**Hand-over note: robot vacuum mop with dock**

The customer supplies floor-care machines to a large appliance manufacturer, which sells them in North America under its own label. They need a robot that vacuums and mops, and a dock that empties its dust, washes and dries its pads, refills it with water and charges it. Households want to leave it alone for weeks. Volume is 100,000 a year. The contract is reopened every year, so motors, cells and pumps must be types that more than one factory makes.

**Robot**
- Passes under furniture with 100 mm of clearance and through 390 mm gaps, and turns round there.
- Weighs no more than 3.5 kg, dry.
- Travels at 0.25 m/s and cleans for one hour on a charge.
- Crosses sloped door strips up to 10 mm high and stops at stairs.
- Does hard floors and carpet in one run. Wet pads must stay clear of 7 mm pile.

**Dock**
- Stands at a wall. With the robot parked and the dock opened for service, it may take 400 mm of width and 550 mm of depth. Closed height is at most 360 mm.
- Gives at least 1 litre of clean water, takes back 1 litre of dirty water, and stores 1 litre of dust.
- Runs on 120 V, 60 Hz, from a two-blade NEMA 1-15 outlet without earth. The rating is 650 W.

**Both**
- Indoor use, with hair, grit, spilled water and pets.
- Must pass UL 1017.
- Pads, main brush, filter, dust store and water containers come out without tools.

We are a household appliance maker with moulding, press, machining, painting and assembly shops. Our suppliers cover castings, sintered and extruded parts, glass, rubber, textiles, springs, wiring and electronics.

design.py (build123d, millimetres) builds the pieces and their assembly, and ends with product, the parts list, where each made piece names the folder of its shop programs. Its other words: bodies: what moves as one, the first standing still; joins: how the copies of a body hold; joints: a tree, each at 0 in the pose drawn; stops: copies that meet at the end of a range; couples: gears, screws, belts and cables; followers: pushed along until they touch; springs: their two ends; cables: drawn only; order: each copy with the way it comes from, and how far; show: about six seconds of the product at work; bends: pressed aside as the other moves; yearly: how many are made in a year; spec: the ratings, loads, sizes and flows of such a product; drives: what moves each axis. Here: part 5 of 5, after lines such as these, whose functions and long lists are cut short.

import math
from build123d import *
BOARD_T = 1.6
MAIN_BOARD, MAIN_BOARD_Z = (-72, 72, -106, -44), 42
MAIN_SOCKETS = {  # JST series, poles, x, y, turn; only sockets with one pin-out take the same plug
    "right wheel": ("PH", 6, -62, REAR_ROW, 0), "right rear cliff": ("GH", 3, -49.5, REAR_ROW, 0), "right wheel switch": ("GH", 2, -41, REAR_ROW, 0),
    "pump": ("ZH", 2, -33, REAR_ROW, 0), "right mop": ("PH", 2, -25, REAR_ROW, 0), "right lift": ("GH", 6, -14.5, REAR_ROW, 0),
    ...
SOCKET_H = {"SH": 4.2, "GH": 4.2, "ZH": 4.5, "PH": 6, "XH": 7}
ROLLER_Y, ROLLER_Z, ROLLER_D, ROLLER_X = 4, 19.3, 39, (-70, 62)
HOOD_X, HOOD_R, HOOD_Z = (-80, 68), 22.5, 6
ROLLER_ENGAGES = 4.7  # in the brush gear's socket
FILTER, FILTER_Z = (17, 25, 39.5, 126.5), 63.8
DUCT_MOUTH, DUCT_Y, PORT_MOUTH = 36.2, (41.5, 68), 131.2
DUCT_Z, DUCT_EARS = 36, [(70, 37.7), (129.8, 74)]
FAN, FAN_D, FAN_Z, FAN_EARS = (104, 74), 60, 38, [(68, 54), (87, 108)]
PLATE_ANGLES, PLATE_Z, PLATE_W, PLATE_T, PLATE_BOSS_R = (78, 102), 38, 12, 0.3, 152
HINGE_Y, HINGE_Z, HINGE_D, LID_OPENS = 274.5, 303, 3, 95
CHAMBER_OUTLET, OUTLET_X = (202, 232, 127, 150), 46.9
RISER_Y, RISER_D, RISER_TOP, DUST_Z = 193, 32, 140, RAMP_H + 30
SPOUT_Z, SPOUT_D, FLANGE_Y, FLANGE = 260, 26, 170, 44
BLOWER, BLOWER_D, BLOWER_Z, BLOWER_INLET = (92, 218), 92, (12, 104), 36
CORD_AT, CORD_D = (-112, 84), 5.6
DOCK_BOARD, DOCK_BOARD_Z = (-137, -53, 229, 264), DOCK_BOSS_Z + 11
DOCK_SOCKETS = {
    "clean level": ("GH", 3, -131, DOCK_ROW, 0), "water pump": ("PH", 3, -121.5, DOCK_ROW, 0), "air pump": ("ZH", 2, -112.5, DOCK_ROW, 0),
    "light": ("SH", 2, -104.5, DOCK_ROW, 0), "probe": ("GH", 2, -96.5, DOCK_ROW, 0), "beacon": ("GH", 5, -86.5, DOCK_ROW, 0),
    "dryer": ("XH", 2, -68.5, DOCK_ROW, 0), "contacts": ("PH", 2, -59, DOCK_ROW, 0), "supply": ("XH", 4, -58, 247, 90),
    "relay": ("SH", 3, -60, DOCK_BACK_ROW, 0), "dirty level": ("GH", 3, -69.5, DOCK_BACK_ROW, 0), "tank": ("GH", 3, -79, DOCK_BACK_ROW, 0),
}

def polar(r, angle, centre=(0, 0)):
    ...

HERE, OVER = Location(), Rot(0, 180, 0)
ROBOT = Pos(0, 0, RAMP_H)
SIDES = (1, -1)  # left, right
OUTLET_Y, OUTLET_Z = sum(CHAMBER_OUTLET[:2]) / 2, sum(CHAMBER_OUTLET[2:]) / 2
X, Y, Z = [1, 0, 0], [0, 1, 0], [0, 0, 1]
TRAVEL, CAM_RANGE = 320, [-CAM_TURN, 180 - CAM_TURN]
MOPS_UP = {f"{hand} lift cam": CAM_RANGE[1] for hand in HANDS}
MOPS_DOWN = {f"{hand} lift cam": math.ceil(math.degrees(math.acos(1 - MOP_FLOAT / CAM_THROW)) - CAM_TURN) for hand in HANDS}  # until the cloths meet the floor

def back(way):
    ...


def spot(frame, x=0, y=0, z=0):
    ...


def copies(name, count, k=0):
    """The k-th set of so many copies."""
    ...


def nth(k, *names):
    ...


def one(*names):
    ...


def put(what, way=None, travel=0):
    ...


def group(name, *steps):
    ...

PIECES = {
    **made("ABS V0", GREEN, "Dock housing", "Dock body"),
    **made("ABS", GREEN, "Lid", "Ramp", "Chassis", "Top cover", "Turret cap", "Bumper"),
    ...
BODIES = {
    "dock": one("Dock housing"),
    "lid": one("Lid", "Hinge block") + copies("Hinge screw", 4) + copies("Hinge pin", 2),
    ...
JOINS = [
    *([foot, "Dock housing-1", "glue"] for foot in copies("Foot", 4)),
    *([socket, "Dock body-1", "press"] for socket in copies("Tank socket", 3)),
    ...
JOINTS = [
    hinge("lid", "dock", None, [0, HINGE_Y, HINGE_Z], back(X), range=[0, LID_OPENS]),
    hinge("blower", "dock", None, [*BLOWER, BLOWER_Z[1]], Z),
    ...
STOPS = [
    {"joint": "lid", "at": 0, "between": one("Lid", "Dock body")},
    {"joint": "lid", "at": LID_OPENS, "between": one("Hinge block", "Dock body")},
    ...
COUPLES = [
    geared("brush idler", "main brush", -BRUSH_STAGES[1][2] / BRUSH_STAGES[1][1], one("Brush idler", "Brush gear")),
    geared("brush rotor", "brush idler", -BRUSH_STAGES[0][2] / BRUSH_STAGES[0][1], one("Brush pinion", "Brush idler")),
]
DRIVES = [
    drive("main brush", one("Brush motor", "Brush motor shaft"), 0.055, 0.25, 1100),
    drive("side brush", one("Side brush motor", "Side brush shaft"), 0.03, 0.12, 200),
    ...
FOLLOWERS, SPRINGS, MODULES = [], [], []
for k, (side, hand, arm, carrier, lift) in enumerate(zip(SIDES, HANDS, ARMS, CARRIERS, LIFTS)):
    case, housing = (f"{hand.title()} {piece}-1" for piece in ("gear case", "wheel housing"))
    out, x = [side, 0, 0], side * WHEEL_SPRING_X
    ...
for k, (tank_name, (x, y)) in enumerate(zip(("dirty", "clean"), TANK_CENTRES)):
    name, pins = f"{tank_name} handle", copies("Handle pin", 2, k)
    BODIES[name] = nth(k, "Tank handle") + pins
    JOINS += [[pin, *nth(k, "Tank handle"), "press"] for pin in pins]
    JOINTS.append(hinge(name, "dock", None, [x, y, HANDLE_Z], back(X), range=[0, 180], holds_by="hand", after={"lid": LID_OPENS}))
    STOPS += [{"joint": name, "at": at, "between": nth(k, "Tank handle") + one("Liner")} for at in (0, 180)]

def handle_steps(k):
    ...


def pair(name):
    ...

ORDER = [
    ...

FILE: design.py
    group("clean tank", put(one("Clean tank")), put(one("Tank valve"), Z, 200), put(nth(1, "Tank lid"), Z, 32), *handle_steps(1)),
    put(["@dirty tank", "@clean tank"], Z, 200),
    group("lid", put(one("Lid")), put(one("Hinge block"), Z, 22), put(copies("Hinge screw", 4), back(Z), 22)),
    put(["@lid"], Z, 20),
    *(put(nth(k, "Hinge pin"), [side, 0, 0], 110) for k, side in enumerate(SIDES)),
    *MODULES,
    group("caster", put(one("Caster fork")), put(one("Caster roller"), back(Z), 16), put(one("Caster pin"), X, 22)),
    group(
        "brush drive",
        put(one("Brush gear case")),
        put(one("Idler pin"), X, 18),
        put(one("Brush motor", "Brush motor shaft"), back(X), 18),
        put(copies("Brush motor screw", 2) + one("Brush gear"), X, 20),
        *(put([piece], X, 16) for piece in one("Brush idler", "Brush pinion", "Brush gear cover", "Brush cover screw")),
    ),
    group("brush module", put(one("Brush frame")), put(["@brush drive"], X, 44), put(copies("Brush case screw", 2), X, 26), put(one("Bellows"), Y, 10)),
    group("roller", put(one("Roller core")), put(one("Roller sleeve"), X, 152), put(one("Roller cap"), back(X), 8), put(one("Roller bush"), back(X), 10)),
    group("water tank", put(one("Water tank")), put(one("Water tank lid"), Z, 6)),
    group("fan", put(one("Suction fan", "Fan impeller")), put(one("Muffler"), Y, 5)),
    group(
        "upper shell",
        put(one("Upper shell")),
        put(copies("Shell magnet", 4) + one("Turret cap"), Z, 12),
        put(copies("Turret screw", 3) + one("Key strip", "Button pad"), back(Z), 14),
        put(one("Lidar", "Lidar head"), back(Z), 26),
        put(one("Key board"), back(Z), 8),
        put(copies("Lidar screw", 4) + copies("Key board screw", 2), back(Z), 14),
        put(one("Panel"), Z, 6),
    ),
    group("bumper", put(one("Bumper")), put(one("Front window"), Y, 12), put(one("Side window"), X, 12)),
    group("bin lid", put(one("Bin lid")), put(one("Bin seal"), back(Z), 12)),
    group("bin", put(one("Bin")), put(one("Filter"), Z, 52), put(one("Bin flap"), Y, 6), put(["@bin lid"], Z, 18)),
    group("fan duct", put(one("Fan duct")), put(one("Duct gasket"), back(X), 5)),
    group("guard", put(one("Brush guard")), put(one("Scraper"), back(Z), 5)),
    group("top cover", put(one("Top cover")), put(copies("Cover magnet", 4), back(Z), 8)),
    group(
        "robot",
        put(one("Chassis")),
        put(["@caster"], back(Z), 24),
        put(one("Caster washer"), Z, 40),
        put(one("Caster screw"), Z, 44),
        put(one("Tunnel gasket"), back(Y), 5),
        put(copies("Drip barb", 2), Z, 54),
        put(copies("Guide pin", 4) + copies("Cliff sensor", 4) + one("Carpet sensor", "Speaker"), Z, 56),
        *({"put": [plate], "path": [[*polar(20, a), 0]]} for plate, a in zip(copies("Charging plate", 2), PLATE_ANGLES)),
        put(copies("Plate screw", 2) + copies("Cliff screw", 4), Z, 52),
        put(pair("wheel module"), Z, 70),
        put(pair("wheel housing"), Z, 40),
        put(copies("Housing screw", 6) + ["@brush module"], Z, 66),
        put(copies("Wheel spring", 2), Z, 16),  # through the roof: hooked on the arm, then drawn over the post
        {"put": copies("Pivot cap", 2), "path": [[0, 0, 1], [0, -4.85, 0], [0, 0, 50]]},  # down between the battery bay and the brush motor
        put(one("Side brush motor", "Side brush shaft") + pair("lift"), Z, 56),
        put(copies("Motor clamp", 2) + pair("mop drive"), Z, 62),
        put(copies("Pivot screw", 2) + copies("Side motor screw", 2) + copies("Clamp screw", 4) + copies("Mop spring", 4), Z, 52),
        put(["@fan duct"] + one("Drip pump"), Z, 54),
        {"put": one("Refill valve", "Docking receiver"), "path": [[0, -6, 0], [0, 0, 20]]},
        put(copies("Duct screw", 4) + one("Fan seal") + ["@water tank"], Z, 54),
        put(["@fan"] + one("Obstacle sensor", "Wall sensor"), Z, 32),
        put(copies("Fan screw", 2) + copies("Obstacle screw", 2) + one("Wall sensor screw"), Z, 36),
        put(["@bumper"], back(Y), 190),
        put(one("Bumper strip"), back(Z), 14),
        put(copies("Strip screw", 4), back(Z), 22),
        *(put(nth(k, "Bumper switch", "Bumper switch lever"), Z, 60) for k in range(2)),
        put(copies("Bumper spring", 2), Z, 60),  # squeezed in between finger and channel
        put(one("Counterweight", "Main board"), Z, 40),
        put(copies("Counterweight screw", 2) + copies("Main board screw", 4), Z, 48),
        put(["@upper shell"], Z, 56),
        put(copies("Shell screw", 4) + one("Battery"), back(Z), 56),
        put(one("Bottom cover"), back(Z), 16),
        put(copies("Cover screw", 4) + one("Side brush"), back(Z), 22),
        put(one("Side brush screw") + pair("mop"), back(Z), 14),
        {"put": ["@roller"], "path": [[-ROLLER_ENGAGES - 0.3, 0, 0], [0, 0, -40]]},
        put(["@guard"], back(Z), 20),
        put(["@bin"], Z, 58),
        put(["@top cover"], Z, 24),
    ),
    {"put": ["@robot"], "path": [[0, -2.2, 4.1], [0, -3, 3.3], [0, -TRAVEL, 0]]},  # it backs in with its mops lifted over the tray's rim
]

DOWN = back(Z)
LEAD_D, WIRE_D = 2.4, 1.4  # a twisted lead of two to six cores, a single core
SLACK = [(-226, 254, 291), (-221, 262, 274), (-219, 279, 258), (-228, 281, 229), (-213, 280, 202), (-184, 280, 187), (-164, 284, 179), (-158, 291, 160), (-140, 298, 122), (-119, 298, 92)]


def plugged(label, across=0):
    """Where a lead leaves its socket."""
    (series, _, x, y, turn), z = (MAIN_SOCKETS[label], MAIN_BOARD_Z) if label in MAIN_SOCKETS else (DOCK_SOCKETS[label], DOCK_BOARD_Z)
    return (*polar(across, turn, (x, y)), z + BOARD_T + SOCKET_H[series]), Z


def lead(body, d, *way, to=None, finish="black rubber"):
    """A cable through points, or points with a direction; its end may lie on another body."""
    frame = ROBOT if body == "robot" else HERE
    through = [[body, spot(frame, *p[0]), p[1]] if len(p) == 2 else [body, spot(frame, *p)] for p in way]
    through[-1][0] = to or body
    return {"d": d, "finish": finish, "through": through}


def hose(body, d, *way):
    return lead(body, d, *way, finish="white rubber")


#   Robot, 20 V, 1 A, from the plates: the charger (MAX1873, 1 A, then 16.8 V), which the controller stops by the pack's thermistor.
#   Robot, 14.4 V, 5 A, from the battery through the main switch (a MOSFET, worked by the slide switch or by the dock's voltage):
#     wheels (DRV8870 bridges, 1.5 A; encoders on timers) and lifts (DRV8870, 0.5 A; encoders on interrupts); brush (1 A),
#     side brush and mops on MOSFETs, each with a shunt; fan (1.7 A, its own driver, PWM and tacho). A lifted wheel stops all drives.
#   Robot, 5 V, 2 A, from a step-down converter, off when asleep: lidar (UART), drip pump (MOSFET), speaker (PAM8302).
#   Robot, 3.3 V, 2 A, from a step-down converter: controller, gyroscope, keys, bumper and wheel switches; and, off when asleep,
#     the Linux module that maps and plans, encoders, obstacle sensor (UART), cliff, wall and carpet sensors (analogue), and the
#     docking receiver, which also sends the robot's orders to the dock.
#   Dock, 120 V, 6 A, from the cord, fused on the relay module: the blower (5 A) on its relay, and the supply.
#   Dock, 20 V, 3.25 A, from the supply: contacts (1 A, live only while the robot's load is seen on them), dryer (1.5 A, off while the blower runs), both
#     pumps and the refill valve on MOSFETs; the relay's coil.
#   Dock, 3.3 V, 0.1 A, from a step-down converter: controller, level sensors, tank sensor, tray probe, beacon with its receiver, pilot light.
CABLES = [
    hose("robot", 3.5, ((-50, 137.5, 54), back(Y)), (-56, 121, 59), (-63, 104, 66), (-62.5, 89, 66.5), (-59.5, 71, 65.5), (-64, 62.5, 58.5), ((-76, 62, 54), back(X))),  # refill valve to tank
    hose("robot", 3.5, ((-76, 62, 23), X), ((-70, 62, 23), X)),  # tank to pump
    hose("robot", 3.5, ((-44.5, 62.5, 35.5), Z), (-45, 61.5, 56), (-51, 72, 65.5), (-53.5, 88, 66.5), (-48, 104.5, 65.5), (-48.5, 125.5, 54.5), ((-41, 130, 23), DOWN)),  # pump to the right mop
    hose("robot", 3.5, ((-44.5, 43.5, 35.5), Z), (-38.5, 25, 59), (-5, 11.5, 59), (32, 16, 61), (50.5, 48, 63.5), (54, 72.5, 66.5), (54.5, 87, 66), (53, 104, 66), (46.5, 122.5, 54), ((41, 130, 23), DOWN)),  # pump to the left mop
    lead("robot", 2.8, plugged("battery"), (72, -79, 66), ((86, -79, 49.4), DOWN), ((75, -79, 38.4), back(X)), ((53, -79, 38.4), back(X))),
    lead("robot", LEAD_D, plugged("right wheel"), (-67, -56, 61), (-74, -63, 57), ((-76.6, -60.5, 42.4), [0, 0.5, -0.9]), to="right arm"),
    lead("robot", LEAD_D, plugged("left wheel"), (65, -55, 62), (73, -63, 60), ((76.6, -60.5, 42.4), [0, 0.5, -0.9]), to="left arm"),
    lead("robot", LEAD_D, plugged("brush"), (30, -51, 59), (14, -41, 56), ((26.2, -28.4, 51.7), X), to="brush frame"),
    lead("robot", LEAD_D, plugged("keys"), (-27, -53, 60), (-29, -30, 61), ((-47, -14, 66.5), back(X))),
    lead("robot", LEAD_D, plugged("right wheel switch"), (-74, -59, 59), ((-90, -62.4, 61), back(X)), ((-106.8, -62.4, 61), back(X))),
    lead("robot", LEAD_D, plugged("left wheel switch"), (71, -76, 60), ((90, -62.4, 61), X), ((106.8, -62.4, 61), X)),
    lead("robot", LEAD_D, plugged("right mop"), (-40, -28, 62), (-58, 6, 57), (-71, 38, 53), ((-67.6, 75.2, 49), [0.6, 0.8, 0]), to="right mop carrier"),
    lead("robot", LEAD_D, plugged("left mop"), (38, -32, 65), (57, 3, 65), (71, 36, 59), ((67.6, 75.2, 49), [-0.6, 0.8, 0]), to="left mop carrier"),
    lead("robot", LEAD_D, plugged("right lift"), (-24, -16, 59), (-33, 5, 55), (-50, 35, 52), (-68, 62, 52), (-76, 86, 57), (-65, 120, 60), ((-55.3, 143, 37), DOWN)),
    lead("robot", LEAD_D, plugged("left lift"), (23.5, -21, 60.5), (35, 5.5, 61), (52.5, 41.5, 64), (60.5, 70.5, 66.5), (62.5, 89, 67), (62.5, 105, 66), (61.5, 129.5, 58), ((60.7, 143, 37), DOWN)),
    lead("robot", LEAD_D, plugged("fan"), (53, -26, 66), (62, 3, 66), (68, 34, 64), ((78, 59, 60), [0.9, 0.5, 0])),
    lead("robot", LEAD_D, plugged("pump"), (-50, -16, 59), (-51, -11, 57), (-53, 6, 51), (-54, 25, 46), ((-54, 43, 44), Y)),
    lead("robot", WIRE_D, plugged("plates", -2), (47, -79, 62), (26, -60, 58), (9, -39, 56), (-6, -17, 57), (-25, 4, 58), (-44, 30, 59), (-45, 54, 63), (-43, 83, 67), (-45, 110, 62), (-41, 130, 58), ((-31.6, 148.7, 40.1), DOWN)),
    lead("robot", WIRE_D, plugged("plates"), (63, -67, 59), (60, -47, 60), (59, -19, 63), (59, 8, 61), (57, 37, 60), (54, 64, 62), (42, 88, 66), (45, 108, 61), (40, 132, 56), ((31.6, 148.7, 40.1), DOWN)),
    lead("robot", LEAD_D, plugged("receiver"), (-8, -23, 58), (-1, -11, 50), (18, 0, 49), (35, 18, 49), (42, 36, 46), (43, 56, 41), (40, 72, 37), (39, 90, 38), (45, 106, 50), (44, 120, 56), (32, 134, 53), (13, 141, 52), ((0, 155.9, 54), Y)),
    lead("robot", LEAD_D, plugged("right rear cliff"), (-64, -17, 61), (-70, 6, 55), (-91, 40, 49), (-121, 48, 48), ((-144.5, 47, 26), DOWN)),
    lead("robot", LEAD_D, plugged("right front cliff"), (-40, -109.5, 66), (-58.5, -119.5, 60), (-71.5, -122, 40.5), ((-74, -122, 26), DOWN)),
    lead("robot", LEAD_D, plugged("right bumper"), (-22, -107, 57), (-29, -113, 51), (-30, -113, 38), (-33, -120, 31), (-42, -131, 27), ((-45, -133, 19.5), DOWN)),
    lead("robot", LEAD_D, plugged("left rear cliff"), (72, -59, 59), (85, -39, 53), (88, -19, 49), (85, 3, 48), (81, 24, 46), (89, 39, 44), (106, 42, 45), (130, 44, 44), ((144.5, 47, 26), DOWN)),
    lead("robot", LEAD_D, plugged("left front cliff"), (51, -115, 65), ((74, -122, 26), DOWN)),
    lead("robot", LEAD_D, plugged("left bumper"), (25, -106, 55), (29, -112, 52), (30, -114, 35), (32, -118, 31), (42, -129, 28), ((45, -133, 19.5), DOWN)),
    lead("robot", LEAD_D, plugged("wall"), (-66, -69, 58), (-62.5, -53.5, 61), (-65, -29, 58), (-74.5, 7.5, 54.5), (-88.5, 38.5, 56), (-122.5, 46, 56.5), (-144, 28, 55), ((-145, -2, 54), back(Y))),
    lead("robot", LEAD_D, plugged("side brush"), (-72, -88, 59), ((-91, -99, 54), back(X))),
    lead("robot", LEAD_D, plugged("obstacle"), (2, -107, 58), ((4, -138, 57), back(Y))),
    lead("robot", LEAD_D, plugged("lidar"), (29, -122, 63), (48, -103, 59), ((12.2, -88, 57), back(X))),  # a loop, to plug it in before the shell goes on
    lead("robot", LEAD_D, plugged("carpet"), (68, -88, 52), ((82, -84, 24), DOWN)),
    lead("robot", LEAD_D, plugged("speaker"), (-6, -103.5, 54.5), (8, -113, 56), (38.5, -103, 62.5), (77, -100, 53.5), ((92, -99, 21), DOWN)),
    hose("dock", 6, ((12, 179.7, 17), Y), (29, 203, 39), (53, 180, 63), (79, 163, 66), (108, 153, 71), ((128, 148, 97), Z)),  # tray to dirty tank
    hose("dock", 6, ((-125, 215, 184.5), Z), (-97, 222, 210), (-56, 226, 163), (-58, 220, 131), (-55, 211, 96), (-43, 205, 63), (-23, 202, 31), ((-12, 179.7, 17), back(Y))),  # water pump to tray
    hose("dock", 6, ((-128, 170, 97), DOWN), (-116, 178, 73), (-92, 193, 76), (-72, 204, 111), (-67, 209, 201), (-105, 207, 218), ((-132, 205, 184.5), DOWN)),  # clean tank to water pump
    hose("dock", 6, ((-98, 205, 184.5), Z), (-75, 196.5, 213), (-53, 185.5, 199.5), (-59, 195, 145.5), (-57.5, 202, 107.5), (-37.5, 184, 88.5), (7, 173, 96), (47, 172, 89), (93, 163.5, 71.5), (118.5, 167.5, 77.5), ((128, 170, 97), Z)),  # air pump to dirty tank
    hose("dock", 4, ((-139, 215, 184.5), Z), (-116, 223, 206), (-79, 227, 165), (-76, 221, 132), (-69, 213, 101), (-58, 200, 77), ((-50, 170.1, 62), back(Y))),  # water pump to refill nozzle
    lead("dock", CORD_D, ((-230, 270, 303), back(Y)), *SLACK, ((-112, 277, 84), back(Y)), ((-112, 260, 84), back(Y)), (-109, 238, 72), ((-102, 232, 25), DOWN)),  # mains cord
    lead("dock", 3.5, ((-73, 232, 25), Z), (-53, 235, 48), ((-33, 239, 26), DOWN)),  # mains to the supply
    lead("dock", 4, ((-83, 232, 25), Z), (-64, 238, 45), (-34, 233, 37), (-17, 231, 40), (9, 230, 44), (35, 225, 45), ((62, 222, 45), X)),  # switched mains to the blower
    lead("dock", 2.6, plugged("supply"), (-41, 255, 154), (-29, 258, 95), (5, 253, 71), (23, 246, 52), ((33, 239, 26), DOWN)),
    lead("dock", LEAD_D, plugged("relay"), (-46, 258, 150), (-33, 257, 129), (-58, 258, 91), (-73, 258, 70), (-83, 259, 50), ((-88, 260, 25), DOWN)),
    lead("dock", 2.6, plugged("dryer"), (-61, 217, 154), (-55, 209, 139), (-78, 222, 81), ((-74, 203, 50), back(Y))),
    lead("dock", WIRE_D, plugged("contacts", -1), (-66, 215, 144), (-66, 210, 119), (-59, 202, 100), (-53, 195, 85), (-47, 188, 70), (-41, 180, 53), ((-37.4, 176.1, 35.7), DOWN)),
    lead("dock", WIRE_D, plugged("contacts", 1), (-48, 217, 145), (-55, 209, 116), (-41, 202, 87), (-25, 188, 72), (-2, 176, 58), (20, 176, 52), ((37.4, 176.1, 35.7), DOWN)),
    lead("dock", LEAD_D, plugged("beacon"), (-78, 217, 149), (-69, 208, 112), (-50, 170, 82), ((-16, 172, 62), X)),
    lead("dock", LEAD_D, plugged("probe"), (-85, 226, 152), (-62, 209.5, 125.5), (-56, 203.5, 89.5), (-41.5, 193, 63.5), (-27, 188.5, 37.5), (-10, 185.5, 21.5), ((0, 172.7, 17), back(Y))),
    lead("dock", LEAD_D, plugged("water pump"), (-129, 235, 160), ((-132, 225.5, 165), back(Y))),
    lead("dock", LEAD_D, plugged("air pump"), (-102, 235, 161), ((-98, 225.5, 165), back(Y))),
    lead("dock", LEAD_D, plugged("clean level"), (-147, 217, 152), (-150, 193, 149), ((-150.3, 168, 150), back(Y))),
    lead("dock", LEAD_D, plugged("dirty level"), (-50, 260, 166), (-21, 260, 181), (6, 257, 192), (34, 251, 204), (65, 238, 219), (91, 225, 232), (113, 212, 243), (137, 195, 255), ((151.6, 168, 262), back(Y))),
    lead("dock", LEAD_D, plugged("tank"), (-69, 227, 147), (-54, 200, 124), (-36, 171, 117), (-12, 141, 116), (34, 112, 117), ((48, 110, 114.5), X), ((86, 110, 114.5), X)),  # under the tank's skirt, which stands on ribs
    lead("dock", LEAD_D, plugged("light"), (-81, 220, 155), (-57, 197, 149), (-51, 169, 134), (-46, 142, 118), (-26, 111, 117), (5, 91, 117), (32, 73, 116), (65, 60, 116), (99, 59, 117), ((128, 49.6, 124), back(Y))),
]

product = {
    "name": "Robot vacuum mop with washing dock",
    "yearly": 100000,
    "pieces": PIECES,
    "bodies": BODIES,
    "joins": JOINS,
    "joints": JOINTS,
    "stops": STOPS,
    "couples": COUPLES,
    "followers": FOLLOWERS,
    "springs": SPRINGS,
    "bends": [one("Bellows", "Bin"), one("Port seal", "Chassis")],
    "drives": DRIVES,
    "cables": CABLES,
    "order": ORDER,
    "show": [
        {"move": {"lid": LID_OPENS, "left mop": 360, "right mop": -360}, "seconds": 1},
        {"move": {"lid": 0, "blower": 1800, **MOPS_UP}, "seconds": 1},
        {"move": {"travel": 50, "left wheel": 88, "right wheel": 88, "caster roller": 318, "lidar": 900}, "seconds": 0.5},
        {"move": {"travel": 180, "left wheel": 317, "right wheel": 317, "caster roller": 1146, "lidar": 3600, "side brush": 1800, "main brush": 1800, "fan": 3600}, "seconds": 1.5},
        {"move": {**MOPS_DOWN, "left mop": 1440, "right mop": -1440, "lidar": 7200, "side brush": 3600, "main brush": 3600, "fan": 7200}, "seconds": 2},
    ],
    "spec": {
        "grams": 7600,  # an estimate: robot 3.2 kg, dock 4.4 kg, both dry
        "volts": 120,
        "watts": 650,
        "run_hours": 1,
        "hot": {"Dryer-1": 55},
        "flows": [
            {"of": "air", "bar": 0.05, "in": spot(ROBOT, -7, ROLLER_Y + HOOD_R + 1, 36), "out": spot(ROBOT, -7, 80, 36), "bore": 12},  # roller to bin
            {"of": "air", "bar": 0.05, "in": spot(ROBOT, FILTER[1] + 4, 55, 26), "out": spot(ROBOT, *FAN, DUCT_Z - 1), "bore": 6},  # filter to fan
            {"of": "air", "bar": 0.2, "in": [0, PORT_MOUTH + 6, DUST_Z], "out": [0, FLANGE_Y - 20, SPOUT_Z], "bore": 16},  # bin to bag
            {"of": "air", "bar": 0.2, "in": [OUTLET_X + 5, OUTLET_Y, OUTLET_Z], "out": [*BLOWER, BLOWER_Z[1] + 2], "bore": 16},  # motor filter to blower
        ],
    },
}
